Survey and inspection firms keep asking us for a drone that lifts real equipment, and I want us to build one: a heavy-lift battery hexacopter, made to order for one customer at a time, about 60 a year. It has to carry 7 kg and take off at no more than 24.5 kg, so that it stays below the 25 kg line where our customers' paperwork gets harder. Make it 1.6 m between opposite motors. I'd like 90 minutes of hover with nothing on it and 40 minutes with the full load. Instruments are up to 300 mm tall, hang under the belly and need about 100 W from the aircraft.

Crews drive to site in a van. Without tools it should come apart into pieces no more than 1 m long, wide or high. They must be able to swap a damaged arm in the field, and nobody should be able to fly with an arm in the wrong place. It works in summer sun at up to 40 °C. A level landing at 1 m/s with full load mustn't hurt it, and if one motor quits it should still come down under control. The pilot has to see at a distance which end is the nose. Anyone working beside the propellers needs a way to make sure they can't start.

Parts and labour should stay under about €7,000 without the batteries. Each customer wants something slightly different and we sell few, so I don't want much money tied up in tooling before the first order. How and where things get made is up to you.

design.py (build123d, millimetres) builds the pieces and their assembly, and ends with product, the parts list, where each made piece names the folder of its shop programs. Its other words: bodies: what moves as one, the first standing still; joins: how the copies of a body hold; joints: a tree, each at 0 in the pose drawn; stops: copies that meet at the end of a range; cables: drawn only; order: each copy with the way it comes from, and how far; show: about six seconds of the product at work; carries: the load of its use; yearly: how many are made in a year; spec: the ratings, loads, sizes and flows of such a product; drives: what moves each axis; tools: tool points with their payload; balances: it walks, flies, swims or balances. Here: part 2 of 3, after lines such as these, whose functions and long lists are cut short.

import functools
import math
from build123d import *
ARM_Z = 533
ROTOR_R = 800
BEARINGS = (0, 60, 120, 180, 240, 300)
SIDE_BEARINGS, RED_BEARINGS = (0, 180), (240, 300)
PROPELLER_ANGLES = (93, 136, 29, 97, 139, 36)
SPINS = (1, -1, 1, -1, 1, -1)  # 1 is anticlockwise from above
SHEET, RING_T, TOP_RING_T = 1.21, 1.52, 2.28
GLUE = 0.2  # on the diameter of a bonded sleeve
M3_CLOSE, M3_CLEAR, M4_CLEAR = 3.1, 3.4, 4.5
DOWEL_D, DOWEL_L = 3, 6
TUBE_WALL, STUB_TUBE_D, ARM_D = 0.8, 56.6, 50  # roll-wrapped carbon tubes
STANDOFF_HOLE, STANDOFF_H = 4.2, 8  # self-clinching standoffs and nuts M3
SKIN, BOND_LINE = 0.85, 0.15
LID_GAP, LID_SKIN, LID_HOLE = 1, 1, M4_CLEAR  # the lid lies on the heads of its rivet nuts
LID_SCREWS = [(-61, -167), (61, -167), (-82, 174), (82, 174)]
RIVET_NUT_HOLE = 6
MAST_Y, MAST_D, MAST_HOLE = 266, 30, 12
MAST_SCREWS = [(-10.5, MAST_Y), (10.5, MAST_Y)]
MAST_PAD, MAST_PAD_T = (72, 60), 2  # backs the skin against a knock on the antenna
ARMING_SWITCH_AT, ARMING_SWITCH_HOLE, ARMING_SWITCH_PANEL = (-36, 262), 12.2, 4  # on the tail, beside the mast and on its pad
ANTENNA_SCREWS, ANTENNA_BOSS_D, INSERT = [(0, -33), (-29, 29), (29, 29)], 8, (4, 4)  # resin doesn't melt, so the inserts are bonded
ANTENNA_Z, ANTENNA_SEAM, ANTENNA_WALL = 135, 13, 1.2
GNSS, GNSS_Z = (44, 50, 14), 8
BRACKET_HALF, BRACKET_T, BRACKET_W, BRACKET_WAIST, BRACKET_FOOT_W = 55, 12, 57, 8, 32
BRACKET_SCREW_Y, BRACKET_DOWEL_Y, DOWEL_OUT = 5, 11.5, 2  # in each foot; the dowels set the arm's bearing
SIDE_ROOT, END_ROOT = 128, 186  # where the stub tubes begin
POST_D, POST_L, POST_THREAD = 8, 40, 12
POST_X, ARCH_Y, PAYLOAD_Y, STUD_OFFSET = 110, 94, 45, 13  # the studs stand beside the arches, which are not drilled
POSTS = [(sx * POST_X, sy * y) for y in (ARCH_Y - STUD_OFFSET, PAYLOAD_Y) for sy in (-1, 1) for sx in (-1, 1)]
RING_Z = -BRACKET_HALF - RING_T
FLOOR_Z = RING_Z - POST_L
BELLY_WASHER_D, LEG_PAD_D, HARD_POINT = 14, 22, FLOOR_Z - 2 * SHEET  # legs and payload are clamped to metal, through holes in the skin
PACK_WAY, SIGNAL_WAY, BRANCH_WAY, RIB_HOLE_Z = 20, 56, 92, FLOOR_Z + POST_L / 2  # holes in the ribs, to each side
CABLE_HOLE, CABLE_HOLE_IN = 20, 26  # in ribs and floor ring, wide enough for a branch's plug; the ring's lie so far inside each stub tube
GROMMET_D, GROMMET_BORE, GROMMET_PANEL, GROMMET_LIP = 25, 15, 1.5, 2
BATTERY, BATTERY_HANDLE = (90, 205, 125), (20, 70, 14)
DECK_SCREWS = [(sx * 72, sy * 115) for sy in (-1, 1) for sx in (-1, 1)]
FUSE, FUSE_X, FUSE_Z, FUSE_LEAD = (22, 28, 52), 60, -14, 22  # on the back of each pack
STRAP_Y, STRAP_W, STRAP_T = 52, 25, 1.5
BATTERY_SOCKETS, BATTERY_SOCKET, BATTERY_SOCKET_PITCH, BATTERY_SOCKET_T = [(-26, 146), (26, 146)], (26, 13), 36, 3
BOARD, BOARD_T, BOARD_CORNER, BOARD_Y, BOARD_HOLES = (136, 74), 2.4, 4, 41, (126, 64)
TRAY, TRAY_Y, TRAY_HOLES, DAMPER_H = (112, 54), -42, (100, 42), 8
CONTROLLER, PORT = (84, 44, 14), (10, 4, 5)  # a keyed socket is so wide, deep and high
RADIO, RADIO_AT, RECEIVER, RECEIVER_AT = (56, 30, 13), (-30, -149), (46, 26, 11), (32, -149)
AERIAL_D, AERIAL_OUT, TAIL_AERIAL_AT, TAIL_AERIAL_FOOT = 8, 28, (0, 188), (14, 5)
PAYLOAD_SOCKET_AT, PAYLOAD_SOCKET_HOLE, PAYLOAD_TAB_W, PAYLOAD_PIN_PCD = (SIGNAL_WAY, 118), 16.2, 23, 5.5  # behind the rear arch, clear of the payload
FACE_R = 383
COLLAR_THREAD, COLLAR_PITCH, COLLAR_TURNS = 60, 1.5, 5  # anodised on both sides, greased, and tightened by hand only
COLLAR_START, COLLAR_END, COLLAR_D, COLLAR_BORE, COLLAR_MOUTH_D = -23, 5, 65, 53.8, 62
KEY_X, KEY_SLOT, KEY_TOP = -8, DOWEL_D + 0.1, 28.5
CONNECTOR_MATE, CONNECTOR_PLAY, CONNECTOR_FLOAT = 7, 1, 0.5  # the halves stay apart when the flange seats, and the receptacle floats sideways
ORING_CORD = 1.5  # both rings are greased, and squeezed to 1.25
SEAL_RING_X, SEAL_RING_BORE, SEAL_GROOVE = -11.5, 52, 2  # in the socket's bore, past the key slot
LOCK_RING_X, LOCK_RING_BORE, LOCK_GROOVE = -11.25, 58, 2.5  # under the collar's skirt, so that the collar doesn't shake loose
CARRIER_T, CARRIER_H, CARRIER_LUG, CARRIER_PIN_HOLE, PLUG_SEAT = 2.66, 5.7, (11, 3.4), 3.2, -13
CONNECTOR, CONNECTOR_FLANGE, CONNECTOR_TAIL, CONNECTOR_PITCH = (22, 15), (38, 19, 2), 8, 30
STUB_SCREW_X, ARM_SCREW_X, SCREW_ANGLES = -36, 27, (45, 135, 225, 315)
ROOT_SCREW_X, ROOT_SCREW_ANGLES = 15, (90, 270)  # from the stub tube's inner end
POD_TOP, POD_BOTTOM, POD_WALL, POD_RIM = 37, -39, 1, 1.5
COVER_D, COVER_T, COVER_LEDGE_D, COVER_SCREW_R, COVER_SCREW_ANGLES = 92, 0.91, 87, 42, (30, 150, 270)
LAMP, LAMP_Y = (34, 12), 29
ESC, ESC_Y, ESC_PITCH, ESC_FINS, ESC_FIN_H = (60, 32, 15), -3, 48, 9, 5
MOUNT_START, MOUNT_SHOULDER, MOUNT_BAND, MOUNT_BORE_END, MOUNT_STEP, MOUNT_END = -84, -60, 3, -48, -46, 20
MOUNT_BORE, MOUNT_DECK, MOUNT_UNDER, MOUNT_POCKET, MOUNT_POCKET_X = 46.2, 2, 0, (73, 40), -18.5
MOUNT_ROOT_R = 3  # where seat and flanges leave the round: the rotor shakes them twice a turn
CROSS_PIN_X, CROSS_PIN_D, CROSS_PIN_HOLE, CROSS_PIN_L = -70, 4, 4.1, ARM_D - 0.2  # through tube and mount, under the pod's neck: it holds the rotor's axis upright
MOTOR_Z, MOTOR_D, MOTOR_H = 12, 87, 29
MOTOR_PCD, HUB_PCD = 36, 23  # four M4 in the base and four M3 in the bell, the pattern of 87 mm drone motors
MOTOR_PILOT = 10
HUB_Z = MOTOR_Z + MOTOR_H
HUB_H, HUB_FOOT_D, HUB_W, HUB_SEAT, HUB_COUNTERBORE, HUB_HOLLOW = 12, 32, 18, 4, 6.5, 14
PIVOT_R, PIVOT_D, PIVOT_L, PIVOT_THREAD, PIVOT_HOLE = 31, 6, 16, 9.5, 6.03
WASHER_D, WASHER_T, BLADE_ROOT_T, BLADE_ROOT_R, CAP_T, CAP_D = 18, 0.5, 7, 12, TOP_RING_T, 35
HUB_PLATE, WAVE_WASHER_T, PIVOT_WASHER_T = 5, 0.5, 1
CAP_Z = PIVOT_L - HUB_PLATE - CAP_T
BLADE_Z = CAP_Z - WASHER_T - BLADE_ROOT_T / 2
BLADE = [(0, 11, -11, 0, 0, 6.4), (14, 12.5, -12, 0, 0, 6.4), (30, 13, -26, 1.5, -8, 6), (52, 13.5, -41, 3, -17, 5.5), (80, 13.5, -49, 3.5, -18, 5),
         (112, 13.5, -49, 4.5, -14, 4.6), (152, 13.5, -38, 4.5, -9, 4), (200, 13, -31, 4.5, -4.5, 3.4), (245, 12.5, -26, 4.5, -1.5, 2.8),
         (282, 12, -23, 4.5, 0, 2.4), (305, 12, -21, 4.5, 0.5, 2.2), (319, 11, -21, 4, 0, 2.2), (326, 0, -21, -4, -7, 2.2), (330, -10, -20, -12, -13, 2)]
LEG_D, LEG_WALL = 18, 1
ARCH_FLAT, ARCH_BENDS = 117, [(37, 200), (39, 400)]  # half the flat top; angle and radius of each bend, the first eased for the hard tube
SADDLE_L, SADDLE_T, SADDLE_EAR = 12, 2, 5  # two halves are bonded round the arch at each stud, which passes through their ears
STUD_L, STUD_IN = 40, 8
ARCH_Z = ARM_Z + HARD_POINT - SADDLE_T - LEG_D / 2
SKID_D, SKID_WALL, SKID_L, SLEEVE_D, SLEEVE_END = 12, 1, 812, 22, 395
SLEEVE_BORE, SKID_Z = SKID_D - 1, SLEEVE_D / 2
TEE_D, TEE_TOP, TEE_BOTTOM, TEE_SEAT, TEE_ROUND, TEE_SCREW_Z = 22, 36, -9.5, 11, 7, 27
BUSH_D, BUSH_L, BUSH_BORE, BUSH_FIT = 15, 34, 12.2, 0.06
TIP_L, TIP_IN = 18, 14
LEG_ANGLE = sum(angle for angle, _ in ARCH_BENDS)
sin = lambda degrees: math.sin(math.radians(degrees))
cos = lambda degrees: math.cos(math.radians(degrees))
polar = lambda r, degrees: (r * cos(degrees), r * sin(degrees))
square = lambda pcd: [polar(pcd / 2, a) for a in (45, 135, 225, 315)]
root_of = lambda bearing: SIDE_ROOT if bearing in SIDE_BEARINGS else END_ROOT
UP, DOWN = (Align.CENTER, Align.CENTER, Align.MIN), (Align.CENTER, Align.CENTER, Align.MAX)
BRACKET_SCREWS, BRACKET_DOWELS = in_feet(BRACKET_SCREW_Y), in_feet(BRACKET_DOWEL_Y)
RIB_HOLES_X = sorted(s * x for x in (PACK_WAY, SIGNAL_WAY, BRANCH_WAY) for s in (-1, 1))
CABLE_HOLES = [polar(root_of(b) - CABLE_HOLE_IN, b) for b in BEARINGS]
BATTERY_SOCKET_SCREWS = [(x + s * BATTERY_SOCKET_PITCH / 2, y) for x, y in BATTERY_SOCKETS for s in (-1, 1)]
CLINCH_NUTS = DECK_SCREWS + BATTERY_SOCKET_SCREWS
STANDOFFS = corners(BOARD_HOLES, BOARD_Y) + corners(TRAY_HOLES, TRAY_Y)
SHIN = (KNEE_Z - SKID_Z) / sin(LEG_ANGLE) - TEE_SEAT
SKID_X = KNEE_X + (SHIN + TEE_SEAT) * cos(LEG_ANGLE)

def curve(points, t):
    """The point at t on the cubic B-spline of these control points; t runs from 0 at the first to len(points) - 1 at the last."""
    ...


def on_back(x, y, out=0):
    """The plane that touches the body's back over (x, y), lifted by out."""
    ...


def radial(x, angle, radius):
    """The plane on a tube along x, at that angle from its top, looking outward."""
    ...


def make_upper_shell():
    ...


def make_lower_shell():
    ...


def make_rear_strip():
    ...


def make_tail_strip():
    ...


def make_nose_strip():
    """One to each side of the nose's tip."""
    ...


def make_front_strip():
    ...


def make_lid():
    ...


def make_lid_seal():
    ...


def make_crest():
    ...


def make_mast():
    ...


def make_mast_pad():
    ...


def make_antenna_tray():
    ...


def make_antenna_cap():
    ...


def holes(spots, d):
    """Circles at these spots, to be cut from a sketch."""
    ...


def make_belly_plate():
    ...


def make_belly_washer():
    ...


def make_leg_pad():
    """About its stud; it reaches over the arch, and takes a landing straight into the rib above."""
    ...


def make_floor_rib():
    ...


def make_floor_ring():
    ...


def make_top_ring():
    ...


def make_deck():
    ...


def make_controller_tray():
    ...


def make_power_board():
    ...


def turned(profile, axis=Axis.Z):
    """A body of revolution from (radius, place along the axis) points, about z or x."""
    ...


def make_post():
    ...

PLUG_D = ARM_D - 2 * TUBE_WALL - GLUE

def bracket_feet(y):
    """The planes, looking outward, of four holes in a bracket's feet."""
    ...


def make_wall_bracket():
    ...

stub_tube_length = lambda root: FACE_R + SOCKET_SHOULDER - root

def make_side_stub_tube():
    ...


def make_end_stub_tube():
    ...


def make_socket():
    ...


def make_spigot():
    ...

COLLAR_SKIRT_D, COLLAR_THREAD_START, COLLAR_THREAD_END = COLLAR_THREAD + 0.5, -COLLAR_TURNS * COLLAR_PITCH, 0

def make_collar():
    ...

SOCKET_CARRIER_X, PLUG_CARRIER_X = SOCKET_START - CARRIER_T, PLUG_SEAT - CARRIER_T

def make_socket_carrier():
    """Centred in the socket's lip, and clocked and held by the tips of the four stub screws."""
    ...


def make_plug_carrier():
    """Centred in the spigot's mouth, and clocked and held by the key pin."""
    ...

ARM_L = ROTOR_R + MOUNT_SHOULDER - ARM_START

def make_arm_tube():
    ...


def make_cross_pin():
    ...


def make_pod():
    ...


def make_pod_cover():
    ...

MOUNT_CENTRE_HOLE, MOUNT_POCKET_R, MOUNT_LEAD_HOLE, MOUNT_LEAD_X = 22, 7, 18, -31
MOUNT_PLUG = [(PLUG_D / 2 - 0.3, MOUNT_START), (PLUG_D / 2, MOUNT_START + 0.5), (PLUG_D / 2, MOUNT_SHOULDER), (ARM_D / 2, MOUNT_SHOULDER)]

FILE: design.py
MOUNT_NOSE = [(PLUG_D / 2 - 1, MOUNT_END), (PLUG_D / 2, MOUNT_END - 1), (PLUG_D / 2, MOUNT_SHOULDER + MOUNT_BAND + 1), (ARM_D / 2, MOUNT_SHOULDER + MOUNT_BAND)]


def make_motor_mount():
    body = turned([(MOUNT_BORE / 2, MOUNT_START), *MOUNT_PLUG, *MOUNT_NOSE[::-1], (0, MOUNT_END), (0, MOUNT_BORE_END), (MOUNT_BORE / 2, MOUNT_BORE_END)], Axis.X)
    with BuildPart() as mount:
        add(body)
        with BuildSketch(Plane.XZ):
            with Locations((MOUNT_STEP, MOTOR_Z)):
                RectangleRounded(100, 30, MOUNT_ROOT_R, align=(Align.MIN, Align.MIN))
            with Locations((MOUNT_STEP, MOUNT_UNDER)):
                RectangleRounded(100, 30, MOUNT_ROOT_R, align=(Align.MIN, Align.MAX))
        extrude(amount=ARM_D, both=True, mode=Mode.SUBTRACT)
        with BuildSketch(Plane.XY.offset(MOTOR_Z - MOUNT_DECK)):
            with Locations((MOUNT_POCKET_X, 0)):
                RectangleRounded(*MOUNT_POCKET, MOUNT_POCKET_R)
        extrude(amount=-40, mode=Mode.SUBTRACT)
        with BuildSketch(Plane.XY.offset(MOTOR_Z)):
            add(holes([(0, 0)], MOUNT_CENTRE_HOLE) + holes([(MOUNT_LEAD_X, 0)], MOUNT_LEAD_HOLE) + holes(square(MOTOR_PCD), M4_CLEAR))
        extrude(amount=-MOUNT_DECK, mode=Mode.SUBTRACT)
        with Locations((CROSS_PIN_X, 0, 0)):
            Cylinder(CROSS_PIN_HOLE / 2, 2 * ARM_D, mode=Mode.SUBTRACT)
    return mount.part


def hub_plan(width, middle):
    with BuildSketch(mode=Mode.PRIVATE) as plan:
        SlotCenterToCenter(2 * PIVOT_R, width)
        Circle(middle / 2)
        fillet(plan.vertices().filter_by(lambda v: abs(v.X) < PIVOT_R - 1), 12)
    return plan.sketch


def make_hub():
    plan = hub_plan(HUB_W, HUB_FOOT_D)
    with BuildPart() as hub:
        extrude(plan.moved(Pos(0, 0, HUB_H)), amount=HUB_PLATE, dir=(0, 0, -1))
        Cylinder(HUB_FOOT_D / 2, HUB_H - HUB_PLATE, align=UP)
        with Locations((0, 0, HUB_H)):
            CounterBoreHole(MOTOR_PILOT / 2, HUB_HOLLOW / 2, HUB_H - HUB_SEAT)
            with Locations(*square(HUB_PCD)):
                CounterBoreHole(M3_CLEAR / 2, HUB_COUNTERBORE / 2, HUB_H - HUB_SEAT)
            with GridLocations(2 * PIVOT_R, 0, 2, 1):
                Hole(PIVOT_HOLE / 2)
    return hub.part


def make_hub_cap():
    plan = hub_plan(HUB_W, CAP_D)
    with BuildPart() as cap:
        with BuildSketch():
            add(plan)
            with GridLocations(0, HUB_PCD * cos(45), 1, 2):  # the hub's screws pass, so that the propeller comes off whole
                SlotCenterToCenter(HUB_PCD * cos(45), HUB_COUNTERBORE, mode=Mode.SUBTRACT)
            add(holes([(s * PIVOT_R, 0) for s in (-1, 1)], PIVOT_HOLE), mode=Mode.SUBTRACT)
        extrude(amount=CAP_T)
    return cap.part


# ================================================================ Landing gear
def make_arch():
    with BuildPart() as arch:
        with BuildLine(Plane.XZ) as path:
            run = Line((0, 0), (ARCH_FLAT, 0))
            for angle, radius in ARCH_BENDS:
                run = JernArc(run @ 1, run % 1, radius, -angle)
            PolarLine(run @ 1, SHIN, -LEG_ANGLE)
        with BuildSketch(Plane.YZ):
            Circle(LEG_D / 2)
            Circle(LEG_D / 2 - LEG_WALL, mode=Mode.SUBTRACT)
        sweep(path=path.wire())
        mirror(about=Plane.YZ)
    return arch.part


SADDLE_H = LEG_D / 2 + SADDLE_T


def make_saddle():
    """Half a clamp, about its stud; its back is at z = 0."""
    with BuildPart() as saddle:
        with BuildSketch(Plane.YZ):
            with Locations((-STUD_OFFSET, -SADDLE_H)):
                Circle(SADDLE_H)
                Rectangle(STUD_OFFSET + SADDLE_EAR, SADDLE_H, align=(Align.MIN, Align.MIN))
                Rectangle(2 * LEG_D, LEG_D, align=(Align.CENTER, Align.MAX), mode=Mode.SUBTRACT)
                Circle((LEG_D + GLUE) / 2, mode=Mode.SUBTRACT)
        extrude(amount=SADDLE_L / 2, both=True)
        Hole(M4_CLEAR / 2)
    return saddle.part


def make_tee():
    with BuildPart() as tee:
        with Locations((0, 0, TEE_BOTTOM)):
            Cylinder(TEE_D / 2, TEE_TOP - TEE_BOTTOM, align=UP)
        fillet(tee.edges().sort_by(Axis.Z)[0], TEE_ROUND)
        with Locations((0, 0, TEE_TOP)):
            Hole((LEG_D + GLUE) / 2, TEE_TOP - TEE_SEAT)
        chamfer(tee.edges().group_by(Axis.Z)[-1], 0.5)
        Cylinder(BUSH_D / 2, 2 * TEE_D, rotation=(90, 0, 0), mode=Mode.SUBTRACT)
        for z, d in ((0, 4), (TEE_SCREW_Z, 3)):
            with Locations((0, 0, z)):
                Cylinder(d / 2, TEE_D, rotation=(0, 90, 0), align=UP, mode=Mode.SUBTRACT)
    return tee.part


def make_tee_bush():
    with BuildPart() as bush:
        Cylinder((BUSH_D - BUSH_FIT) / 2, BUSH_L)
        Hole(BUSH_BORE / 2)
        chamfer(bush.edges().filter_by(GeomType.CIRCLE), 0.3)
        Cylinder(M4_CLEAR / 2, BUSH_D, rotation=(0, 90, 0), align=UP, mode=Mode.SUBTRACT)
    return bush.part


def plain_tube(d, bore, length):
    with BuildPart() as tube:
        with BuildSketch():
            Circle(d / 2)
            Circle(bore / 2, mode=Mode.SUBTRACT)
        extrude(amount=length)
    return tube.part


SLEEVE_START = ARCH_Y + BUSH_L / 2


def make_skid():
    return plain_tube(SKID_D, SKID_D - 2 * SKID_WALL, SKID_L)


def make_skid_sleeve():
    return plain_tube(SLEEVE_D, SLEEVE_BORE, SLEEVE_END - SLEEVE_START)


TIP_PROFILE = [(2, TIP_L), (SKID_D / 2, 5), (SKID_D / 2, 0), (SKID_D / 2 - SKID_WALL - 0.1, 0), (SKID_D / 2 - SKID_WALL - 0.1, -TIP_IN)]


def make_skid_tip():
    return turned([(0, TIP_L), *TIP_PROFILE, (0, -TIP_IN)])


# ================================================================ Bought units
def blade(hand):
    """A folding blade of a 28.4 x 9.2 inch propeller, about its pivot; hand 1 turns anticlockwise."""
    net, sections = [Vector(row[:3]) for row in BLADE], []
    heights = [Vector(row[3:]) for row in BLADE]
    for t in (k / 2 for k in range(2 * len(BLADE) - 1)):
        (x, lead, trail), (lead_z, trail_z, thick) = curve(net, t), curve(heights, t)
        wing, ring = min(max(x - 10, 0) / 40, 1), []
        for angle in range(0, 360, 30):
            s = (1 - cos(angle)) / 2
            z = lead_z + (trail_z - lead_z) * s + wing * (lead - trail) * 0.16 * s * (1 - s) + thick / 2 * sin(angle) * (1 + wing * 0.45 * cos(angle))
            ring.append(Vector(x, hand * (lead + (trail - lead) * s), z))
        sections.append(Wire(Edge.make_spline(ring, periodic=True, parameters=list(range(13)))))
    with BuildPart() as part:
        add(Solid.make_loft(sections))
        Cylinder(BLADE_ROOT_R, BLADE_ROOT_T)
        Hole(PIVOT_D / 2 + 0.05)
    return part.part


def make_left_blade():
    return blade(1)


def make_right_blade():
    return blade(-1)


# An 8108 outrunner with 36 slots and 42 magnets, on its base
SLOTS, MAGNETS, SPOKES = 36, 42, 8
STATOR_R, YOKE_R, STACK_Z, STACK_H = 40.2, 29, 11, 8
MOTOR_BEARING, MOTOR_BEARING_Z = (15, 24, 5), (3, 17)


def make_motor_base():
    with BuildPart() as base:
        Cylinder(MOTOR_D / 2 - 2, 2, align=UP)
        with PolarLocations(-MOUNT_LEAD_X, 8):
            Cylinder(8.5, 2, align=UP, mode=Mode.SUBTRACT)
        Cylinder(MOTOR_PCD / 2 + 4, 7, align=UP)
        Cylinder(14, MOTOR_BEARING_Z[1] + MOTOR_BEARING[2], align=UP)
        with Locations((0, 0, STACK_Z + 2)):
            Cylinder(YOKE_R - 3, 4, align=UP)
        with Locations(*square(MOTOR_PCD)):
            Cylinder(4 / 2, 7, align=UP, mode=Mode.SUBTRACT)
        Cylinder(MOTOR_BEARING[1] / 2 - 1, 30, align=UP, mode=Mode.SUBTRACT)
        for z, align in ((MOTOR_BEARING_Z[0] + MOTOR_BEARING[2], DOWN), (MOTOR_BEARING_Z[1], UP)):
            with Locations((0, 0, z)):
                Cylinder(MOTOR_BEARING[1] / 2, 10, align=align, mode=Mode.SUBTRACT)
    return base.part


def make_motor_stator():
    with BuildPart() as stator:
        with BuildSketch(Plane.XY.offset(STACK_Z)):
            Circle(YOKE_R)
            with PolarLocations((YOKE_R + STATOR_R) / 2 - 0.5, SLOTS):
                Rectangle(STATOR_R - YOKE_R + 1, 2)
            Circle(YOKE_R - 3, mode=Mode.SUBTRACT)
        extrude(amount=STACK_H)
    return stator.part


def make_motor_winding():
    with BuildPart() as winding:
        with Locations((0, 0, STACK_Z + STACK_H / 2)), PolarLocations(YOKE_R + 5.5, SLOTS):
            Box(9, 4.2, STACK_H + 7)
            Box(9, 2, STACK_H, mode=Mode.SUBTRACT)
        with BuildSketch(Plane.XY.offset(STACK_Z - 3)):
            Circle(YOKE_R + 5)
            Circle(YOKE_R + 2, mode=Mode.SUBTRACT)
        extrude(amount=-2)
    return winding.part


def make_motor_bearing():
    bore, outside, wide = MOTOR_BEARING
    return plain_tube(outside, bore + 0.06, wide)


def make_motor_bell():
    shaft, r, top = MOTOR_BEARING[0] / 2, MOTOR_D / 2, MOTOR_BEARING_Z[1] + MOTOR_BEARING[2]
    body = turned([(3.5, 0.8), (shaft + 1.5, 0.8), (shaft + 1.5, MOTOR_BEARING_Z[0] - 0.05), (shaft, MOTOR_BEARING_Z[0] - 0.05), (shaft, top), (shaft + 1.5, top),
                   (shaft + 1.5, top + 1), (16, top + 1), (18, MOTOR_H - 3.5), (r - 3, MOTOR_H - 5), (r - 1.2, MOTOR_H - 7), (r - 1.2, 7), (r, 7), (r, MOTOR_H - 4), (r - 1.5, MOTOR_H - 2.5),
                   (17, MOTOR_H), (MOTOR_PILOT / 2 - 0.02, MOTOR_H), (MOTOR_PILOT / 2 - 0.02, MOTOR_H + 3), (3.5, MOTOR_H + 3)])
    with BuildPart() as bell:
        add(body)
        with BuildSketch(Plane.XY.offset(top)):
            Circle(r - 4.5)
            Circle(19, mode=Mode.SUBTRACT)
            with PolarLocations(r / 2, SPOKES, start_angle=180 / SPOKES):
                Rectangle(r, 4.5, mode=Mode.SUBTRACT)
        extrude(amount=10, mode=Mode.SUBTRACT)
        with Locations(*[(*spot, MOTOR_H) for spot in square(HUB_PCD)]):
            Hole(3 / 2, 5.5)
    return bell.part


def make_motor_magnets():
    with BuildPart() as ring:
        with BuildSketch(Plane.XY.offset(STACK_Z - 1)):
            Circle(MOTOR_D / 2 - 1.2)
            RegularPolygon(STATOR_R + 0.4, MAGNETS, major_radius=False, mode=Mode.SUBTRACT)
        extrude(amount=STACK_H + 2)
    return ring.part


def block(size, corner):
    with BuildPart() as unit:
        with BuildSketch():
            RectangleRounded(size[0], size[1], corner)
        extrude(amount=size[2])
    return unit.part


def make_speed_controller():
    with BuildPart() as unit:
        add(block((*ESC[:2], ESC[2] - ESC_FIN_H), 3))
        with GridLocations((ESC[0] - 12) / (ESC_FINS - 1), 0, ESC_FINS, 1):
            Box(1.5, ESC[1], ESC[2], align=UP)
        with GridLocations(ESC_PITCH, 0, 2, 1):
            Cylinder(3 / 2, 5, align=UP, mode=Mode.SUBTRACT)
    return unit.part


def make_lamp():
    with BuildPart() as lamp:
        with BuildSketch():
            SlotOverall(*LAMP)
        extrude(amount=COVER_T)
        with BuildSketch(Plane.XY.offset(COVER_T)):
            SlotOverall(LAMP[0] + 4, LAMP[1] + 4)
        extrude(amount=5)
    return lamp.part


RECEPTACLE_X = SOCKET_CARRIER_X + CARRIER_H
CONNECTOR_L = (PLUG_CARRIER_X - RECEPTACLE_X - CONNECTOR_PLAY) / 2


def keyed(size):
    """The section of a connector that goes in one way only."""
    w, h = size[0] / 2, size[1] / 2
    with BuildSketch(mode=Mode.PRIVATE) as section:
        Polygon((-w, -h), (w - 3, -h), (w, 3 - h), (w, h - 3), (w - 3, h), (-w, h), align=None)
    return section.sketch


def connector_half():
    """The body of a connector: its tail lies in a carrier at z = 0 and below, its flange on it."""
    with BuildPart(mode=Mode.PRIVATE) as body:
        Box(*CONNECTOR, CONNECTOR_TAIL, align=DOWN)
        add(block(CONNECTOR_FLANGE, 5))
        with GridLocations(CONNECTOR_PITCH, 0, 2, 1):
            Cylinder(2.6 / 2, CONNECTOR_FLANGE[2], align=UP, mode=Mode.SUBTRACT)
        extrude(keyed(CONNECTOR), amount=CONNECTOR_L)
    return body.part


def make_arm_receptacle():
    """Its screws clamp two bushes in the flange, on which the body floats; they are drawn as one with it"""
    body = connector_half()
    with BuildPart() as receptacle:
        add(body)
        extrude(keyed((CONNECTOR[0] - 3.4, CONNECTOR[1] - 3.4)).moved(Pos(0, 0, CONNECTOR_L)), amount=CONNECTOR_PLAY + CONNECTOR_MATE)
        chamfer(receptacle.edges().group_by(Axis.Z)[-1], 2 * CONNECTOR_FLOAT)
    return receptacle.part


def make_arm_plug():
    body = connector_half()
    with BuildPart() as plug:
        add(body)
        extrude(keyed((CONNECTOR[0] - 3, CONNECTOR[1] - 3)).moved(Pos(0, 0, CONNECTOR_L)), amount=-CONNECTOR_PLAY - CONNECTOR_MATE, mode=Mode.SUBTRACT)
        chamfer(plug.faces().sort_by(Axis.Z)[-1].inner_wires()[0].edges(), CONNECTOR_FLOAT)
    return plug.part


def make_battery():
    wide, long, high = BATTERY_HANDLE
    with BuildPart() as pack:
        Box(*BATTERY, align=UP)
        fillet(pack.edges(), 4)
        with BuildSketch(Plane.YZ):  # its webbing handle
            with Locations((0, BATTERY[2])):
                SlotOverall(long, 2 * high)
                SlotOverall(long - 2 * STRAP_T, 2 * (high - STRAP_T), mode=Mode.SUBTRACT)
        extrude(amount=wide / 2, both=True)
    return pack.part


def make_fuse():
    """Its back, at y = 0, is taped to the pack; the leads leave its ends."""
    with BuildPart() as holder:
        Box(*FUSE, align=(Align.CENTER, Align.MIN, Align.MIN))
        fillet(holder.edges().filter_by(Axis.Z).group_by(Axis.Y)[-1], 4)
    return holder.part


def make_strap():
    wide, high = 2 * BATTERY[0], BATTERY[2] + SHEET
    with BuildPart() as strap:
        with BuildSketch(Plane.XZ):
            with Locations((0, high / 2 - SHEET)):
                Rectangle(wide + 2 * STRAP_T, high + 2 * STRAP_T)
                Rectangle(wide, high, mode=Mode.SUBTRACT)
            fillet(vertices().group_by(Axis.Y)[-1], 4 + STRAP_T)
            fillet(vertices().filter_by(lambda v: abs(v.Y - BATTERY[2]) < 0.01), 4)
        extrude(amount=STRAP_W / 2, both=True)
    return strap.part


BATTERY_SOCKET_H, BATTERY_PLUG_H = 16, 24


def make_battery_socket():
    with BuildPart() as socket:
        add(block((BATTERY_SOCKET_PITCH + 9, BATTERY_SOCKET[1] + 4, BATTERY_SOCKET_T), 4))
        with Locations((0, 0, BATTERY_SOCKET_H)):
            Box(*BATTERY_SOCKET, BATTERY_SOCKET_H + 3, align=DOWN)
        with Locations((0, 0, 6)):
            Box(BATTERY_SOCKET[0] - 3, BATTERY_SOCKET[1] - 3, 10, align=UP, mode=Mode.SUBTRACT)
        with GridLocations(BATTERY_SOCKET_PITCH, 0, 2, 1):
            Cylinder(M3_CLEAR / 2, BATTERY_SOCKET_T, align=UP, mode=Mode.SUBTRACT)
    return socket.part


def make_battery_plug():
    with BuildPart() as plug:
        add(block((*BATTERY_SOCKET, BATTERY_PLUG_H), 2))
        Box(BATTERY_SOCKET[0] - 2.96, BATTERY_SOCKET[1] - 2.96, 9.5, align=DOWN)
    return plug.part


def with_ports(size, corner, back, front=()):
    """A cased unit with keyed sockets at these x in its back (+y) and its front."""
    with BuildPart() as unit:
        add(block(size, corner))
        with Locations(*[(x, way * (size[1] - PORT[1]) / 2, size[2] / 2) for way, row in ((1, back), (-1, front)) for x in row]):
            Box(*PORT, mode=Mode.SUBTRACT)
    return unit.part


SUPPLY_PORT_X, SATELLITE_PORT_X, OUTER_PORT_X = 16, -32, 44


def make_flight_controller():
    return with_ports(CONTROLLER, 4, (SATELLITE_PORT_X, -SUPPLY_PORT_X, 0, SUPPLY_PORT_X), (-PACK_WAY, PACK_WAY))


def radio(size, ports, aerial_length):
    """A radio unit with its swivelled rod aerial, which stands upright in the nose."""
    with BuildPart() as unit:
        add(with_ports(size, 3, ports))
        with Locations(Plane((0, -size[1] / 2, size[2] / 2), z_dir=(0, -1, 0))):
            Cylinder(AERIAL_D / 2 - 1, AERIAL_OUT, align=UP)
        with BuildSketch(Plane.XY.offset((size[2] - AERIAL_D) / 2)):
            with Locations((0, -size[1] / 2 - AERIAL_OUT)):
                Circle(AERIAL_D / 2)
        extrude(amount=aerial_length, taper=0.7)
    return unit.part


def make_telemetry_radio():
    return radio(RADIO, [-x - RADIO_AT[0] for x in (PACK_WAY, OUTER_PORT_X)], 85)


def make_control_receiver():
    return radio(RECEIVER, [x - RECEIVER_AT[0] for x in (PACK_WAY, OUTER_PORT_X)], 60)


def make_tail_aerial():
    """The control receiver's second aerial, on the other side of the packs."""
    with BuildPart() as aerial:
        Cylinder(TAIL_AERIAL_FOOT[0] / 2, TAIL_AERIAL_FOOT[1], align=UP)
        with BuildSketch():
            Circle(AERIAL_D / 2)
        extrude(amount=60 + TAIL_AERIAL_FOOT[1], taper=0.7)
    return aerial.part


def make_grommet():
    """The panel lies from z = 0 down."""
    with BuildPart() as ring:
        with Locations((0, 0, GROMMET_LIP / 2), (0, 0, -GROMMET_PANEL - GROMMET_LIP / 2)):
            Cylinder(GROMMET_D / 2, GROMMET_LIP)
        fillet(ring.edges(), 0.4 * GROMMET_LIP)
        Cylinder(CABLE_HOLE / 2, GROMMET_PANEL, align=DOWN)
        Hole(GROMMET_BORE / 2)
        fillet(ring.edges().filter_by(GeomType.CIRCLE).filter_by(lambda e: abs(e.radius - GROMMET_BORE / 2) < 0.01), 0.2 * GROMMET_LIP)
    return ring.part


BUNDLE_D = 9.4


def make_cable_tie():
    """Drawn round a branch's wires; its head stops against the grommet at z = 0, and keeps a pull off the plug."""
    with BuildPart() as tie:
        with Locations((0, 0, -4.7 / 2)):
            Cylinder(BUNDLE_D / 2 + 1, 2.5)
            with Locations((BUNDLE_D / 2 + 4.6 / 2, 0)):
                Box(4.6, 5, 4.7)
            Cylinder(BUNDLE_D / 2, 4.7, mode=Mode.SUBTRACT)
    return tie.part


def make_satellite_receiver():
    with BuildPart() as unit:
        add(block((*GNSS[:2], 7), 6))
        Box(35, 35, GNSS[2], align=UP)
    return unit.part


def make_damper():
    with BuildPart() as damper:
        Cylinder(4, DAMPER_H, align=UP)
        Cylinder(3 / 2, 6, align=DOWN)
        with Locations((0, 0, DAMPER_H)):
            Hole(3 / 2, 4.5)
    return damper.part


def make_payload_socket():
    """M12 A socket, rear mount; the panel's back lies on its flange at z = 0, and the plug comes from +z."""
    return turned([(6, 10), (7.6, 10), (8, 9.6), (8, 0), (10, 0), (10, -3), (8, -3), (8, -9), (6, -9)])


def make_payload_insert():
    body = turned([(0, 9.5), (4.2, 9.5), (4.2, 1), (5.97, 1), (5.97, -9), (0, -9)])
    with BuildPart() as insert:
        add(body)
        with Locations((0, 4.2, 10)):  # the keyway of coding A
            Box(0.9, 0.7, 18, mode=Mode.SUBTRACT)
        with Locations(*square(PAYLOAD_PIN_PCD)):
            Hole(0.73)
    return insert.part

def make_payload_contacts():
    contact = turned([(0, 0.2), (0.52, 0.2), (0.52, 9.2), (0.7, 9.2), (0.7, -13), (0.52, -13), (0.52, -9.8), (0, -9.8)])
    with BuildPart() as contacts:
        with Locations(*square(PAYLOAD_PIN_PCD)):
            add(contact)
    return contacts.part


def make_arming_switch():
    """12 mm push button; its head seats on the panel's front at z = 0."""
    body = turned([(0, -2.6), (4.6, -2.6), (4.6, 1.5), (6.2, 1.5), (7, 0.7), (7, 0), (6, 0), (6, -12), (5, -12), (5, -18), (0, -18)])
    with BuildPart() as switch:
        add(body)
        with Locations((0, 0, -18)), GridLocations(5, 0, 2, 1):
            Box(0.5, 2.2, 5, align=DOWN)
        with Locations((0, 0, -21)):
            Cylinder(0.6, 6, rotation=(0, 90, 0), mode=Mode.SUBTRACT)
    return switch.part


def make_arming_button():
    with BuildPart() as button:
        with Locations((0, 0, -1)):
            Cylinder(4.5, 2.8, align=UP)
        fillet(button.edges().sort_by(Axis.Z)[-1], 0.25)
    return button.part


NUT_PANEL = 2  # the nuts of socket and switch stand this far from their unit's origin


def hexagon_nut(bore, flats, high, z=0):
    with BuildPart() as nut:
        with BuildSketch(Plane.XY.offset(z)):
            RegularPolygon(flats / 2, 6, major_radius=False)
            Circle(bore / 2, mode=Mode.SUBTRACT)
        extrude(amount=high)
    return nut.part


# ================================================================ Standard parts
BUTTON_HEADS = {3: (5.7, 1.65, 2), 4: (7.6, 2.2, 2.5)}  # ISO 7380: head diameter, height, key
CAP_HEADS = {3: (5.5, 3, 2.5)}  # ISO 4762
PAN_HEADS = {2.2: (4.2, 1.8), 2.9: (5.5, 2.4)}


def socket_screw(profile, key, top, depth):
    body = turned(profile)
    with BuildPart() as screw:
        add(body)
        with BuildSketch(Plane.XY.offset(top)):
            RegularPolygon(key / 2, 6, major_radius=False)
        extrude(amount=-depth, mode=Mode.SUBTRACT)
    return screw.part


shank = lambda d, length: [(0, -length), (d * 0.38, -length), (d / 2, d * 0.12 - length), (d / 2, 0)]


def button_screw(d, length):
    head, high, key = BUTTON_HEADS[d]
    return socket_screw([*shank(d, length), (head / 2, 0), (head / 2, high * 0.15), (head * 0.45, high * 0.4), (key * 0.62, high), (0, high)], key, high, high * 0.6)


def cap_screw(d, length):
    head, high, key = CAP_HEADS[d]
    return socket_screw([*shank(d, length), (head / 2, 0), (head / 2, high * 0.9), (head * 0.45, high), (0, high)], key, high, high * 0.55)


def set_screw(d, length):
    return socket_screw([*shank(d, length), (0, 0)], d / 2, 0, 1.5)


def tapping_screw(d, length):
    head, high = PAN_HEADS[d]
    body = turned([(0, -length), (d * 0.1, -length), (d / 2, d * 0.8 - length), (d / 2, 0), (head / 2, 0), (head / 2, high * 0.55), (head * 0.33, high), (0, high)])
    with BuildPart() as screw:
        add(body)
        with Locations((0, 0, high)), PolarLocations(0, 2, angular_range=180):
            Box(d, 0.5, high, mode=Mode.SUBTRACT)
    return screw.part


def make_skid_screw():
    """M4 x 6 with a nylon tip, which spares the carbon tube; the tip's end is at z = 0."""
    return socket_screw([(0, 1.9), (1, 1.9), (1, 1), (1.58, 1), (2, 1.42), (2, 5.58), (1.58, 6), (0, 6)], 2, 6, 2.5)


def make_skid_screw_tip():
    return turned([(0, 0), (0.84, 0), (1, 0.16), (1, 1.9), (0, 1.9)])


def make_pivot_screw():
    """ISO 7379; the shoulder's end is at z = 0."""
    r, top = PIVOT_D / 2, PIVOT_L + 4.5
    return socket_screw([*shank(5, PIVOT_THREAD)[:3], (2.5, -2.4), (1.93, -2.4), (1.93, 0), (r, 0), (r, PIVOT_L), (5, PIVOT_L), (5, top - 0.4), (4.6, top), (0, top)], 3, top, 2.4)


def make_pivot_nut():
    """ISO 7040, M5."""
    with BuildPart() as nut:
        add(hexagon_nut(5, 8, 4.7))
        with Locations((0, 0, 4.7)):
            Cone(3.75, 3.2, 1.5, align=UP)
        Hole(5 / 2)
    return nut.part


def make_wing_nut():
    """Of DIN 315's form, M4."""
    with BuildPart() as nut:
        Cone(4, 3.2, 5.2, align=UP)
        with BuildSketch(Plane.XZ):
            Polygon((2.5, 1.8), (3.6, 1.8), (9, 5.6), (4.5, 8.5), (2.5, 5), align=None)
            with Locations((6.8, 7.2)):
                Circle(3.2)
            mirror(about=Plane.YZ)
        extrude(amount=0.8, both=True)
        Hole(4 / 2)
    return nut.part


def make_stud():
    return turned([*shank(4, STUD_L), (0, 0)])


THUMB_SCREW_L, LID_WASHER_T = 16, 0.8


def make_thumb_screw():
    """DIN 464, M4."""
    body = turned([*shank(4, THUMB_SCREW_L), (4, 0), (4, 6), (7.6, 6), (8, 6.4), (8, 9.1), (7.6, 9.5), (0, 9.5)])
    with BuildPart() as screw:
        add(body)
        with Locations((0, 0, 7.75)), PolarLocations(8, 24):
            Box(0.6, 0.6, 3.5, rotation=(0, 0, 45), mode=Mode.SUBTRACT)
    return screw.part


def make_rivet_nut():
    """M4; the head's underside is at z = 0. The collar that setting raises behind the skin is left out"""
    return turned([(2.35, LID_GAP), (4.5, LID_GAP), (4.5, 0), (RIVET_NUT_HOLE / 2, 0), (RIVET_NUT_HOLE / 2, -10), (2, -10), (2, -5.5), (2.35, -5.5)])


def make_insert():
    return turned([(1.5, 0), (INSERT[0] / 2, 0), (INSERT[0] / 2, -INSERT[1]), (1.5, -INSERT[1])])


def make_clinch_nut():
    return turned([(1.5, -0.9), (STANDOFF_HOLE / 2, -0.9), (STANDOFF_HOLE / 2, 0), (3.15, 0), (3.15, 1.5), (1.5, 1.5)])


def make_dowel():
    r, lead = DOWEL_D / 2, DOWEL_D / 10
    return turned([(0, 0), (r - lead, 0), (r, lead), (r, DOWEL_L - lead), (r - lead, DOWEL_L), (0, DOWEL_L)])


def oring(bore):
    with BuildPart() as ring:
        Torus((bore + ORING_CORD) / 2, ORING_CORD / 2)
    return ring.part


# ================================================================ Where the copies stand
BODY = Pos(0, 0, ARM_Z)
ARMS = [BODY * Rot(0, 0, b) for b in BEARINGS]
ROOTS = [arm * Pos(root_of(b), 0, 0) for arm, b in zip(ARMS, BEARINGS)]
FACES = [arm * Pos(FACE_R, 0, 0) for arm in ARMS]
KEYED = [face * Rot(90 - 90 * sense + (90 if b in RED_BEARINGS else 0), 0, 0) for face, sense, b in zip(FACES, SPINS, BEARINGS)]
PODS = [arm * Pos(ROTOR_R, 0, 0) for arm in ARMS]
MOTORS = [pod * Pos(0, 0, MOTOR_Z) for pod in PODS]
COVERS = [pod * Pos(0, 0, POD_BOTTOM) for pod in PODS]
ROTORS = [BODY * Pos(*polar(ROTOR_R, b), 0) * Rot(0, 0, a) for b, a in zip(BEARINGS, PROPELLER_ANGLES)]
PIVOTS = [rotor * Rot(0, 0, turn) * Pos(PIVOT_R, 0, HUB_Z + HUB_H) for rotor in ROTORS for turn in (0, 180)]
TEES = [Pos(sx * SKID_X, sy * ARCH_Y, SKID_Z) * Rot(0, 0, 90 - 90 * sx) * Rot(0, LEG_ANGLE - 90, 0) for sy in (-1, 1) for sx in (-1, 1)]
OVER, OUTWARD = Rot(180, 0, 0), Rot(0, 90, 0) * Rot(0, 0, 90)
STANDOFF_TOP, DECK_TOP, ON_LID = FLOOR_Z - SHEET + STANDOFF_H, SHEET - BRACKET_HALF, LID_GAP + LID_SKIN
TRAY_Z = STANDOFF_TOP + DAMPER_H
ANTENNA = BODY * Pos(0, MAST_Y, ANTENNA_Z)
OUTLET, SWITCH = BODY * Pos(*PAYLOAD_SOCKET_AT, FLOOR_Z) * OVER * Rot(0, 0, 45), BODY * on_back(*ARMING_SWITCH_AT).location
RECEPTACLES, PLUGS = ([face * place for face in KEYED] for place in (Pos(RECEPTACLE_X, 0, 0) * OUTWARD, Pos(PLUG_CARRIER_X, 0, 0) * OUTWARD * OVER))
CLAMPS = [BODY * Pos(x, y, HARD_POINT) * Rot(0, 0, 180 if y > 0 else 0) for x, y in POSTS[:4]]
UNDER_CLAMPS = [clamp * Pos(0, 0, -2 * SADDLE_H) * Rot(0, 180, 0) for clamp in CLAMPS]
RIB_GROMMETS = [(x, y) for y in (-ARCH_Y, ARCH_Y) for x in RIB_HOLES_X]
at = lambda spots, z: [BODY * Pos(x, y, z) for x, y in spots]
chosen = lambda places, bearings, wanted=True: [p for p, b in zip(places, BEARINGS) if (b in bearings) == wanted]
skid_ends = lambda y, ends: [Pos(sx * SKID_X, sy * y, SKID_Z) * Rot(-90 * sy, 0, 0) for sy in ends for sx in (-1, 1)]


def copies(piece, places):
    return [place * piece for place in places]


if __name__ == "__main__":
    arm_tube, pod, sleeve, dowel, grommet = make_arm_tube(), make_pod(), make_skid_sleeve(), make_dowel(), make_grommet()
    assembly = Compound(children=[
        BODY * make_lower_shell(),  # Lower shell-1
        BODY * make_upper_shell(),  # Upper shell-1
        *copies(make_nose_strip(), [BODY, BODY * Rot(0, 180, 0)]),  # Nose strip
        *copies(make_front_strip(), [BODY, BODY * Rot(0, 180, 0)]),  # Front strip
        *copies(make_rear_strip(), [BODY, BODY * Rot(0, 180, 0)]),  # Rear strip
        BODY * make_tail_strip(),  # Tail strip-1
        BODY * make_lid_seal(),  # Lid seal-1
        BODY * make_lid(),  # Lid-1
        BODY * make_crest(),  # Crest-1
        *copies(make_rivet_nut(), [BODY * on_back(*spot).location for spot in LID_SCREWS]),  # Rivet nut
        *copies(plain_tube(9, 4.3, LID_WASHER_T), [BODY * on_back(*spot, ON_LID).location for spot in LID_SCREWS]),  # Lid washer
        *copies(make_thumb_screw(), [BODY * on_back(*spot, ON_LID + LID_WASHER_T).location for spot in LID_SCREWS]),  # Thumb screw
        BODY * make_mast_pad(),  # Mast pad-1
        BODY * make_mast(),  # Mast-1
        ANTENNA * make_antenna_tray(),  # Antenna tray-1
        ANTENNA * make_antenna_cap(),  # Antenna cap-1
        *copies(make_insert(), [ANTENNA * Pos(*spot, ANTENNA_WALL) * OVER for spot in ANTENNA_SCREWS]),  # Antenna insert
        *copies(button_screw(3, 6), [ANTENNA * Pos(*spot, 0) * OVER for spot in ANTENNA_SCREWS]),  # Antenna screw
        ANTENNA * Pos(0, 0, GNSS_Z) * make_satellite_receiver(),  # Satellite receiver-1
        *copies(tapping_screw(2.9, 9.5), [BODY * on_back(*spot, -SKIN - 0.1 - MAST_PAD_T).location * OVER for spot in MAST_SCREWS] + at(MAST_SCREWS, ANTENNA_Z + ANTENNA_WALL)),  # Mast screw
        BODY * Pos(0, 0, FLOOR_Z - SHEET) * make_belly_plate(),  # Belly plate-1
        *copies(plain_tube(STANDOFF_HOLE, 3, STANDOFF_H), at(STANDOFFS, FLOOR_Z - SHEET)),  # Standoff
        *copies(make_post(), at(POSTS, FLOOR_Z)),  # Post
        *copies(make_floor_rib(), [BODY * Pos(0, s * ARCH_Y + SHEET / 2, FLOOR_Z + POST_L / 2) * Rot(90, 0, 0) for s in (-1, 1)]),  # Floor rib
        *copies(grommet, [BODY * Pos(x, y - GROMMET_PANEL / 2, RIB_HOLE_Z) * Rot(90, 0, 0) for x, y in RIB_GROMMETS]),  # Rib grommet
        *copies(make_leg_pad(), CLAMPS),  # Leg pad
        *copies(make_belly_washer(), at(POSTS[4:], HARD_POINT)),  # Belly washer
        *copies(button_screw(4, 12), [place * OVER for place in at(POSTS[4:], HARD_POINT)]),  # Payload screw
        OUTLET * make_payload_socket(),  # Payload socket-1
        OUTLET * make_payload_insert(),  # Payload socket insert-1
        OUTLET * make_payload_contacts(),  # Payload socket contacts-1
        OUTLET * Pos(0, 0, SHEET - NUT_PANEL) * hexagon_nut(16.08, 19, 3, NUT_PANEL),  # Payload socket nut-1
        SWITCH * make_arming_switch(),  # Arming switch-1
        SWITCH * make_arming_button(),  # Arming button-1
        SWITCH * Pos(0, 0, NUT_PANEL - ARMING_SWITCH_PANEL) * hexagon_nut(12.08, 14, -3, -NUT_PANEL),  # Arming switch nut-1
        BODY * Pos(0, BOARD_Y, STANDOFF_TOP) * make_power_board(),  # Power board-1
        *copies(make_damper(), at(STANDOFFS[4:], STANDOFF_TOP)),  # Damper
        BODY * Pos(0, TRAY_Y, TRAY_Z) * make_controller_tray(),  # Controller tray-1
        BODY * Pos(0, TRAY_Y, TRAY_Z + SHEET) * make_flight_controller(),  # Flight controller-1
        *copies(button_screw(3, 6), at(STANDOFFS[:4], STANDOFF_TOP + BOARD_T)),  # Board screw
        *copies(button_screw(3, 5), at(STANDOFFS[4:], TRAY_Z + SHEET) + at(DECK_SCREWS, DECK_TOP)),  # Plate screw
        BODY * Pos(0, 0, RING_Z) * make_floor_ring(),  # Floor ring-1
        *copies(make_clinch_nut(), [place * OVER for place in at(CLINCH_NUTS, RING_Z)]),  # Clinch nut
        *copies(grommet, [place * OVER for place in at(CABLE_HOLES, RING_Z)]),  # Ring grommet
        *copies(make_cable_tie(), [place * Rot(0, 0, b) for place, b in zip(at(CABLE_HOLES, RING_Z - GROMMET_LIP), BEARINGS)]),  # Cable tie
        *copies(button_screw(4, 8), at(POSTS, -BRACKET_HALF)),  # Post screw
        *copies(make_wall_bracket(), ROOTS),  # Wall bracket
        *copies(dowel, [root * foot.location * Pos(0, 0, DOWEL_OUT - DOWEL_L) for root in ROOTS for foot in bracket_feet(BRACKET_DOWEL_Y)]),  # Bracket dowel
        BODY * Pos(0, 0, BRACKET_HALF) * make_top_ring(),  # Top ring-1
        *copies(button_screw(3, 8), [place * OVER for place in at(BRACKET_SCREWS, RING_Z)] + at(BRACKET_SCREWS, BRACKET_HALF + TOP_RING_T)),  # Bracket screw
        BODY * Pos(*RADIO_AT, -BRACKET_HALF) * make_telemetry_radio(),  # Telemetry radio-1
        BODY * Pos(*RECEIVER_AT, -BRACKET_HALF) * make_control_receiver(),  # Control receiver-1
        BODY * Pos(*TAIL_AERIAL_AT, -BRACKET_HALF) * make_tail_aerial(),  # Tail aerial-1
        *copies(make_battery_socket(), at(BATTERY_SOCKETS, -BRACKET_HALF)),  # Battery socket
        *copies(button_screw(3, 6), at(BATTERY_SOCKET_SCREWS, BATTERY_SOCKET_T - BRACKET_HALF)),  # Battery socket screw
        BODY * Pos(0, 0, -BRACKET_HALF) * make_deck(),  # Deck-1
        *copies(make_battery(), at([(s * BATTERY[0] / 2, 0) for s in (-1, 1)], DECK_TOP)),  # Battery
        *copies(make_fuse(), at([(s * FUSE_X, BATTERY[1] / 2) for s in (-1, 1)], FUSE_Z)),  # Pack fuse
        *copies(make_strap(), at([(0, s * STRAP_Y) for s in (-1, 1)], DECK_TOP)),  # Strap
        *copies(make_battery_plug(), at(BATTERY_SOCKETS, BATTERY_SOCKET_H - BRACKET_HALF)),  # Battery plug
        *copies(make_side_stub_tube(), chosen(ROOTS, SIDE_BEARINGS)),  # Side stub tube
        *copies(make_end_stub_tube(), chosen(ROOTS, SIDE_BEARINGS, False)),  # End stub tube
        *copies(button_screw(3, 6), [root * radial(ROOT_SCREW_X, a, STUB_TUBE_D / 2).location for root in ROOTS for a in ROOT_SCREW_ANGLES]),  # Root screw
        *copies(make_socket(), KEYED),  # Socket
        *copies(button_screw(3, 8), [face * radial(STUB_SCREW_X, a, STUB_TUBE_D / 2).location for face in FACES for a in SCREW_ANGLES]),  # Stub screw
        *copies(oring(SEAL_RING_BORE), [face * Pos(SEAL_RING_X, 0, 0) * OUTWARD for face in FACES]),  # Seal ring
        *copies(oring(LOCK_RING_BORE), [face * Pos(LOCK_RING_X, 0, 0) * OUTWARD for face in FACES]),  # Lock ring
        *copies(make_socket_carrier(), [face * Pos(SOCKET_CARRIER_X, 0, 0) * OUTWARD for face in KEYED]),  # Socket carrier
        *copies(make_arm_receptacle(), RECEPTACLES),  # Arm receptacle
        *copies(tapping_screw(2.2, 6.5), [place * Pos(s * CONNECTOR_PITCH / 2, 0, CONNECTOR_FLANGE[2]) for place in RECEPTACLES for s in (-1, 1)]),  # Receptacle screw
        *copies(make_spigot(), KEYED),  # Spigot
        *copies(dowel, [face * Pos(KEY_X, 0, KEY_TOP - DOWEL_L) for face in KEYED]),  # Key pin
        *copies(make_plug_carrier(), [face * Pos(PLUG_CARRIER_X, 0, 0) * OUTWARD for face in KEYED]),  # Plug carrier
        *copies(make_arm_plug(), PLUGS),  # Arm plug
        *copies(tapping_screw(2.2, 6.5), [place * Pos(s * CONNECTOR_PITCH / 2, 0, CONNECTOR_FLANGE[2]) for place in PLUGS for s in (-1, 1)]),  # Plug screw
        *copies(make_collar(), FACES),  # Collar
        *copies(arm_tube, [face * Pos(COLLAR_END, 0, 0) for face in chosen(FACES, RED_BEARINGS, False)]),  # White arm tube
        *copies(arm_tube, [face * Pos(COLLAR_END, 0, 0) for face in chosen(FACES, RED_BEARINGS)]),  # Red arm tube
        *copies(button_screw(3, 6), [face * radial(ARM_SCREW_X, a, ARM_D / 2).location for face in FACES for a in SCREW_ANGLES]),  # Arm screw
        *copies(pod, chosen(PODS, RED_BEARINGS, False)),  # White pod
        *copies(pod, chosen(PODS, RED_BEARINGS)),  # Red pod
        *copies(make_motor_mount(), PODS),  # Motor mount
        *copies(make_cross_pin(), [pod * Pos(CROSS_PIN_X, 0, -CROSS_PIN_L / 2) for pod in PODS]),  # Cross pin
        *copies(make_motor_base(), MOTORS),  # Motor base
        *copies(make_motor_stator(), MOTORS),  # Motor stator
        *copies(make_motor_winding(), MOTORS),  # Motor winding
        *copies(make_motor_bearing(), [motor * Pos(0, 0, z) for motor in MOTORS for z in MOTOR_BEARING_Z]),  # Motor bearing
        *copies(make_motor_bell(), [rotor * Pos(0, 0, MOTOR_Z) for rotor in ROTORS]),  # Motor bell
        *copies(make_motor_magnets(), [rotor * Pos(0, 0, MOTOR_Z) for rotor in ROTORS]),  # Motor magnets
        *copies(button_screw(4, 8), [motor * Pos(*spot, -MOUNT_DECK) * OVER for motor in MOTORS for spot in square(MOTOR_PCD)]),  # Motor screw
        *copies(make_pod_cover(), COVERS),  # Pod cover
        *copies(make_speed_controller(), [cover * Pos(0, ESC_Y, COVER_T) for cover in COVERS]),  # Speed controller
        *copies(button_screw(3, 5), [cover * Pos(s * ESC_PITCH / 2, ESC_Y, 0) * OVER for cover in COVERS for s in (-1, 1)]),  # Controller screw
        *copies(make_lamp(), [cover * Pos(0, LAMP_Y, 0) for cover in COVERS]),  # Lamp
        *copies(tapping_screw(2.2, 6.5), [cover * Pos(*polar(COVER_SCREW_R, a), 0) * OVER for cover in COVERS for a in COVER_SCREW_ANGLES]),  # Cover screw
        *copies(make_hub(), [rotor * Pos(0, 0, HUB_Z) for rotor in ROTORS]),  # Hub
        *copies(cap_screw(3, 8), [rotor * Pos(*spot, HUB_Z + HUB_SEAT) for rotor in ROTORS for spot in square(HUB_PCD)]),  # Hub screw
        *copies(plain_tube(12, 6.4, WAVE_WASHER_T), PIVOTS),  # Wave washer
        *copies(plain_tube(WASHER_D, 6.4, WASHER_T), [pivot * Pos(0, 0, z) for pivot in PIVOTS for z in (BLADE_Z - BLADE_ROOT_T / 2 - WASHER_T, CAP_Z - WASHER_T)]),  # Blade washer
        *copies(make_left_blade(), [pivot * Pos(0, 0, BLADE_Z) for k, pivot in enumerate(PIVOTS) if SPINS[k // 2] > 0]),  # Anticlockwise blade
        *copies(make_right_blade(), [pivot * Pos(0, 0, BLADE_Z) for k, pivot in enumerate(PIVOTS) if SPINS[k // 2] < 0]),  # Clockwise blade
        *copies(make_hub_cap(), [rotor * Pos(0, 0, HUB_Z + HUB_H + CAP_Z) for rotor in ROTORS]),  # Hub cap
        *copies(make_pivot_screw(), [pivot * Pos(0, 0, -HUB_PLATE) for pivot in PIVOTS]),  # Pivot screw
        *copies(plain_tube(10, 5.3, PIVOT_WASHER_T), [pivot * Pos(0, 0, -HUB_PLATE) * OVER for pivot in PIVOTS]),  # Pivot washer
        *copies(make_pivot_nut(), [pivot * Pos(0, 0, -HUB_PLATE - PIVOT_WASHER_T) * OVER for pivot in PIVOTS]),  # Pivot nut
        *copies(make_arch(), [Pos(0, s * ARCH_Y, ARCH_Z) for s in (-1, 1)]),  # Arch
        *copies(make_saddle(), CLAMPS + UNDER_CLAMPS),  # Saddle
        *copies(make_stud(), at(POSTS[:4], FLOOR_Z + STUD_IN)),  # Stud
        *copies(make_wing_nut(), UNDER_CLAMPS),  # Wing nut
        *copies(make_tee(), TEES),  # Tee
        *copies(make_tee_bush(), [tee * Rot(90, 0, 0) for tee in TEES]),  # Tee bush
        *copies(make_skid_screw(), [tee * Pos(SKID_D / 2, 0, 0) * Rot(0, 90, 0) for tee in TEES]),  # Skid screw
        *copies(make_skid_screw_tip(), [tee * Pos(SKID_D / 2, 0, 0) * Rot(0, 90, 0) for tee in TEES]),  # Skid screw tip
        *copies(set_screw(3, 3), [tee * Pos(LEG_D / 2 + 3, 0, TEE_SCREW_Z) * Rot(0, 90, 0) for tee in TEES]),  # Leg screw
        *copies(make_skid(), skid_ends(-SKID_L / 2, (1,))),  # Skid
        *copies(sleeve, skid_ends(SLEEVE_START, (-1,))),  # Red sleeve
        *copies(sleeve, skid_ends(SLEEVE_START, (1,))),  # Grey sleeve
        *copies(make_skid_tip(), skid_ends(SKID_L / 2, (-1, 1))),  # Skid tip
    ])


# ================================================================ The product
def made(folder, material, finish, **more):
    return {"folder": folder, "material": material, "finish": finish, **more}


def bought(name, material, finish, grams, *threads):
    return {"bought": name, "material": material, "finish": finish, "grams": grams, **({"threads": list(threads)} if threads else {})}


def thread(male, d, pitch, start, end):
    return {"male": male, "d": d, "pitch": pitch, "from": list(start), "to": list(end)}


tapped = lambda d, pitch, spots, z0, z1: [thread(False, d, pitch, (*spot, z0), (*spot, z1)) for spot in spots]
names = lambda piece, count, k=0: [f"{piece}-{k * count + n + 1}" for n in range(count)]  # the k-th lot of count copies
point = lambda place, *p: [round(v, 3) for v in (place * Pos(*p)).position]
way = lambda place, *d: [round(v, 6) for v in (place * Pos(*d)).position - place.position]
ALU, STRONG_ALU, BENDING_ALU = "aluminium 6061-T6", "aluminium 7075-T6", "aluminium 5052-H32"
WHITE, RED, BLACK = "#f4f4f4 paint", "#e3120b paint", "black anodised"
MOTOR = "brushless outrunner motor 8108, 100 KV, 36N42P, 44.4 V 35 A"
PAYLOAD_SOCKET, ARMING_SWITCH = "circular connector M12 A, 4 pins, panel, rear mount, 250 V, 4 A", "panel push button 12 mm, latching, flush, 2 A"
SKID_SCREW = "set screw with nylon tip M4 x 6, socket 2"
tube_named = lambda d, length: f"carbon fibre tube, roll-wrapped, {d} x {d - 2 * TUBE_WALL:g} x {length:g}"

PIECES = {
    "Lower shell": made("lower_shell", "PC", WHITE),
    "Upper shell": made("upper_shell", "PC", WHITE),
    **{f"{where} strip": made(f"{where.lower()}_strip", "resin", "grey plastic") for where in ("Nose", "Front", "Rear", "Tail")},
    "Lid": made("lid", "PC", WHITE),
    "Crest": made("crest", "resin", RED),
    "Mast": made("mast", "ASA", WHITE),
    "Mast pad": made("mast_pad", "resin", "grey plastic"),
    "Antenna tray": made("antenna_tray", "resin", WHITE),
    "Antenna cap": made("antenna_cap", "resin", WHITE),
    "Belly plate": made("belly_plate", STRONG_ALU, BLACK),
    "Belly washer": made("belly_washer", ALU, "aluminium"),
    "Leg pad": made("leg_pad", ALU, "aluminium"),
    "Floor rib": made("floor_rib", STRONG_ALU, BLACK),
    "Floor ring": made("floor_ring", STRONG_ALU, BLACK),
    "Top ring": made("top_ring", ALU, BLACK),
    "Deck": made("deck", BENDING_ALU, BLACK),
    "Controller tray": made("controller_tray", ALU, BLACK),
    "Post": made("post", ALU, "aluminium", threads=tapped(4, 0.7, [(0, 0)], 0, POST_THREAD) + tapped(4, 0.7, [(0, 0)], POST_L, POST_L - POST_THREAD)),
    "Power board": made("power_board", "FR4", "green plastic"),
    "Wall bracket": made("wall_bracket", STRONG_ALU, "aluminium"),
    "Socket": made("socket", ALU, "aluminium", threads=[thread(True, COLLAR_THREAD, COLLAR_PITCH, (0, 0, 0), (LOCK_RING_X + LOCK_GROOVE / 2, 0, 0))]),
    "Spigot": made("spigot", ALU, "aluminium"),
    "Collar": made("collar", ALU, "dark grey anodised", threads=[thread(False, COLLAR_THREAD, COLLAR_PITCH, (COLLAR_THREAD_START, 0, 0), (COLLAR_THREAD_END, 0, 0))]),
    "Socket carrier": made("socket_carrier", "ASA", "black plastic"),
    "Plug carrier": made("plug_carrier", "ASA", "black plastic"),
    "White pod": made("pod", "ASA", WHITE),
    "Red pod": made("pod", "ASA", RED),
    "Motor mount": made("motor_mount", ALU, "aluminium"),
    "Cross pin": made("cross_pin", ALU, "aluminium"),
    "Pod cover": made("pod_cover", ALU, BLACK),
    "Hub": made("hub", STRONG_ALU, BLACK),
    "Hub cap": made("hub_cap", ALU, BLACK),
    "Arch": made("arch", STRONG_ALU, BLACK),
    "Saddle": made("saddle", ALU, BLACK),
    "Tee": made("tee", ALU, "aluminium"),
    "Tee bush": made("tee_bush", ALU, "aluminium"),
    "Red sleeve": made("skid_sleeve", "foam", "#e8483f plastic"),
    "Grey sleeve": made("skid_sleeve", "foam", "#6e7174 plastic"),
    "Skid tip": made("skid_tip", "PA6", "black plastic"),
    "Side stub tube": bought(tube_named(STUB_TUBE_D, stub_tube_length(SIDE_ROOT)), "carbon fibre", "black plastic", 53),
    "End stub tube": bought(tube_named(STUB_TUBE_D, stub_tube_length(END_ROOT)), "carbon fibre", "black plastic", 40),
    "White arm tube": bought(tube_named(ARM_D, ARM_L) + ", white", "carbon fibre", WHITE, 68),
    "Red arm tube": bought(tube_named(ARM_D, ARM_L) + ", red", "carbon fibre", RED, 68),
    "Skid": bought("carbon fibre tube, roll-wrapped, 12 x 10 x 812", "carbon fibre", "black plastic", 44),
    "Lid seal": bought("self-adhesive EPDM foam tape 6 x 1.5", "foam", "black rubber", 2),
    "Motor base": bought(MOTOR, "aluminium", BLACK, 52, *tapped(4, 0.7, square(MOTOR_PCD), 0, 7)),
    "Motor stator": bought(MOTOR, "electrical steel", "blackened steel", 72),
    "Motor winding": bought(MOTOR, "copper", "copper", 58),
    "Motor bearing": bought(MOTOR, "bearing steel", "steel", 7),
    "Motor bell": bought(MOTOR, "aluminium", "#2a2c30 anodised", 58, *tapped(3, 0.5, square(HUB_PCD), MOTOR_H, MOTOR_H - 5.5)),
    "Motor magnets": bought(MOTOR, "neodymium", "nickel", 26),
    "Speed controller": bought("brushless speed controller 12S 60 A, potted, with finned heat sink and lamp output", "aluminium", "black plastic", 62, *tapped(3, 0.5, [(s * ESC_PITCH / 2, 0) for s in (-1, 1)], 0, 5)),
    "Lamp": bought("LED navigation lamp module 12 V 1 W", "PC", "#e6e0b4 plastic", 4),
    "Anticlockwise blade": bought("folding propeller blade 28.4 x 9.2 inch, anticlockwise", "carbon-filled nylon", "#3f4857 plastic", 58),
    "Clockwise blade": bought("folding propeller blade 28.4 x 9.2 inch, clockwise", "carbon-filled nylon", "#3f4857 plastic", 58),
    "Arm receptacle": bought("keyed blind-mate receptacle, floating, shrouded contacts, 2 x 45 A and two signal poles", "PA6", "yellow plastic", 9),
    "Arm plug": bought("keyed blind-mate plug, 2 x 45 A and two signal poles", "PA6", "yellow plastic", 8),
    "Battery": bought("lithium battery pack 12S 44.4 V 25 Ah, with protection board and thermistor", "lithium cells", "#2f4f7f plastic", 4350),
    "Pack fuse": bought("bolt-down fuse 58 V 100 A in a covered holder", "PA6", "black plastic", 28),
    "Strap": bought("hook-and-loop battery strap 25 x 700", "fabric", "black fabric", 16),
    "Battery socket": bought("anti-spark battery panel socket, 120 A", "PA6", "yellow plastic", 18),
    "Battery plug": bought("anti-spark battery plug, 120 A", "PA6", "yellow plastic", 16),
    "Flight controller": bought("flight controller with two inertial sensors, barometer and compass, 5 V 3 W", "ABS", "#d9711c plastic", 42),
    "Satellite receiver": bought("GNSS receiver module with compass, 5 V 0.5 W", "FR4", "green plastic", 32),
    "Telemetry radio": bought("telemetry radio 900 MHz with rod aerial, 5 V 2 W", "aluminium", "#55595e paint", 28),
    "Control receiver": bought("radio control receiver 2.4 GHz, two-aerial diversity, with rod aerial and switched output, 5 V 0.5 W", "ABS", "black plastic", 14),
    "Tail aerial": bought("rod aerial 2.4 GHz on an adhesive foot, with coaxial lead", "ABS", "black plastic", 6),
    **{name: {**bought(f"rubber grommet for a {CABLE_HOLE} mm hole, {CABLE_HOLE} x {GROMMET_BORE}, {GROMMET_PANEL} mm panel", "rubber", "black rubber", 1.9), "flexible": True}
       for name in ("Ring grommet", "Rib grommet")},
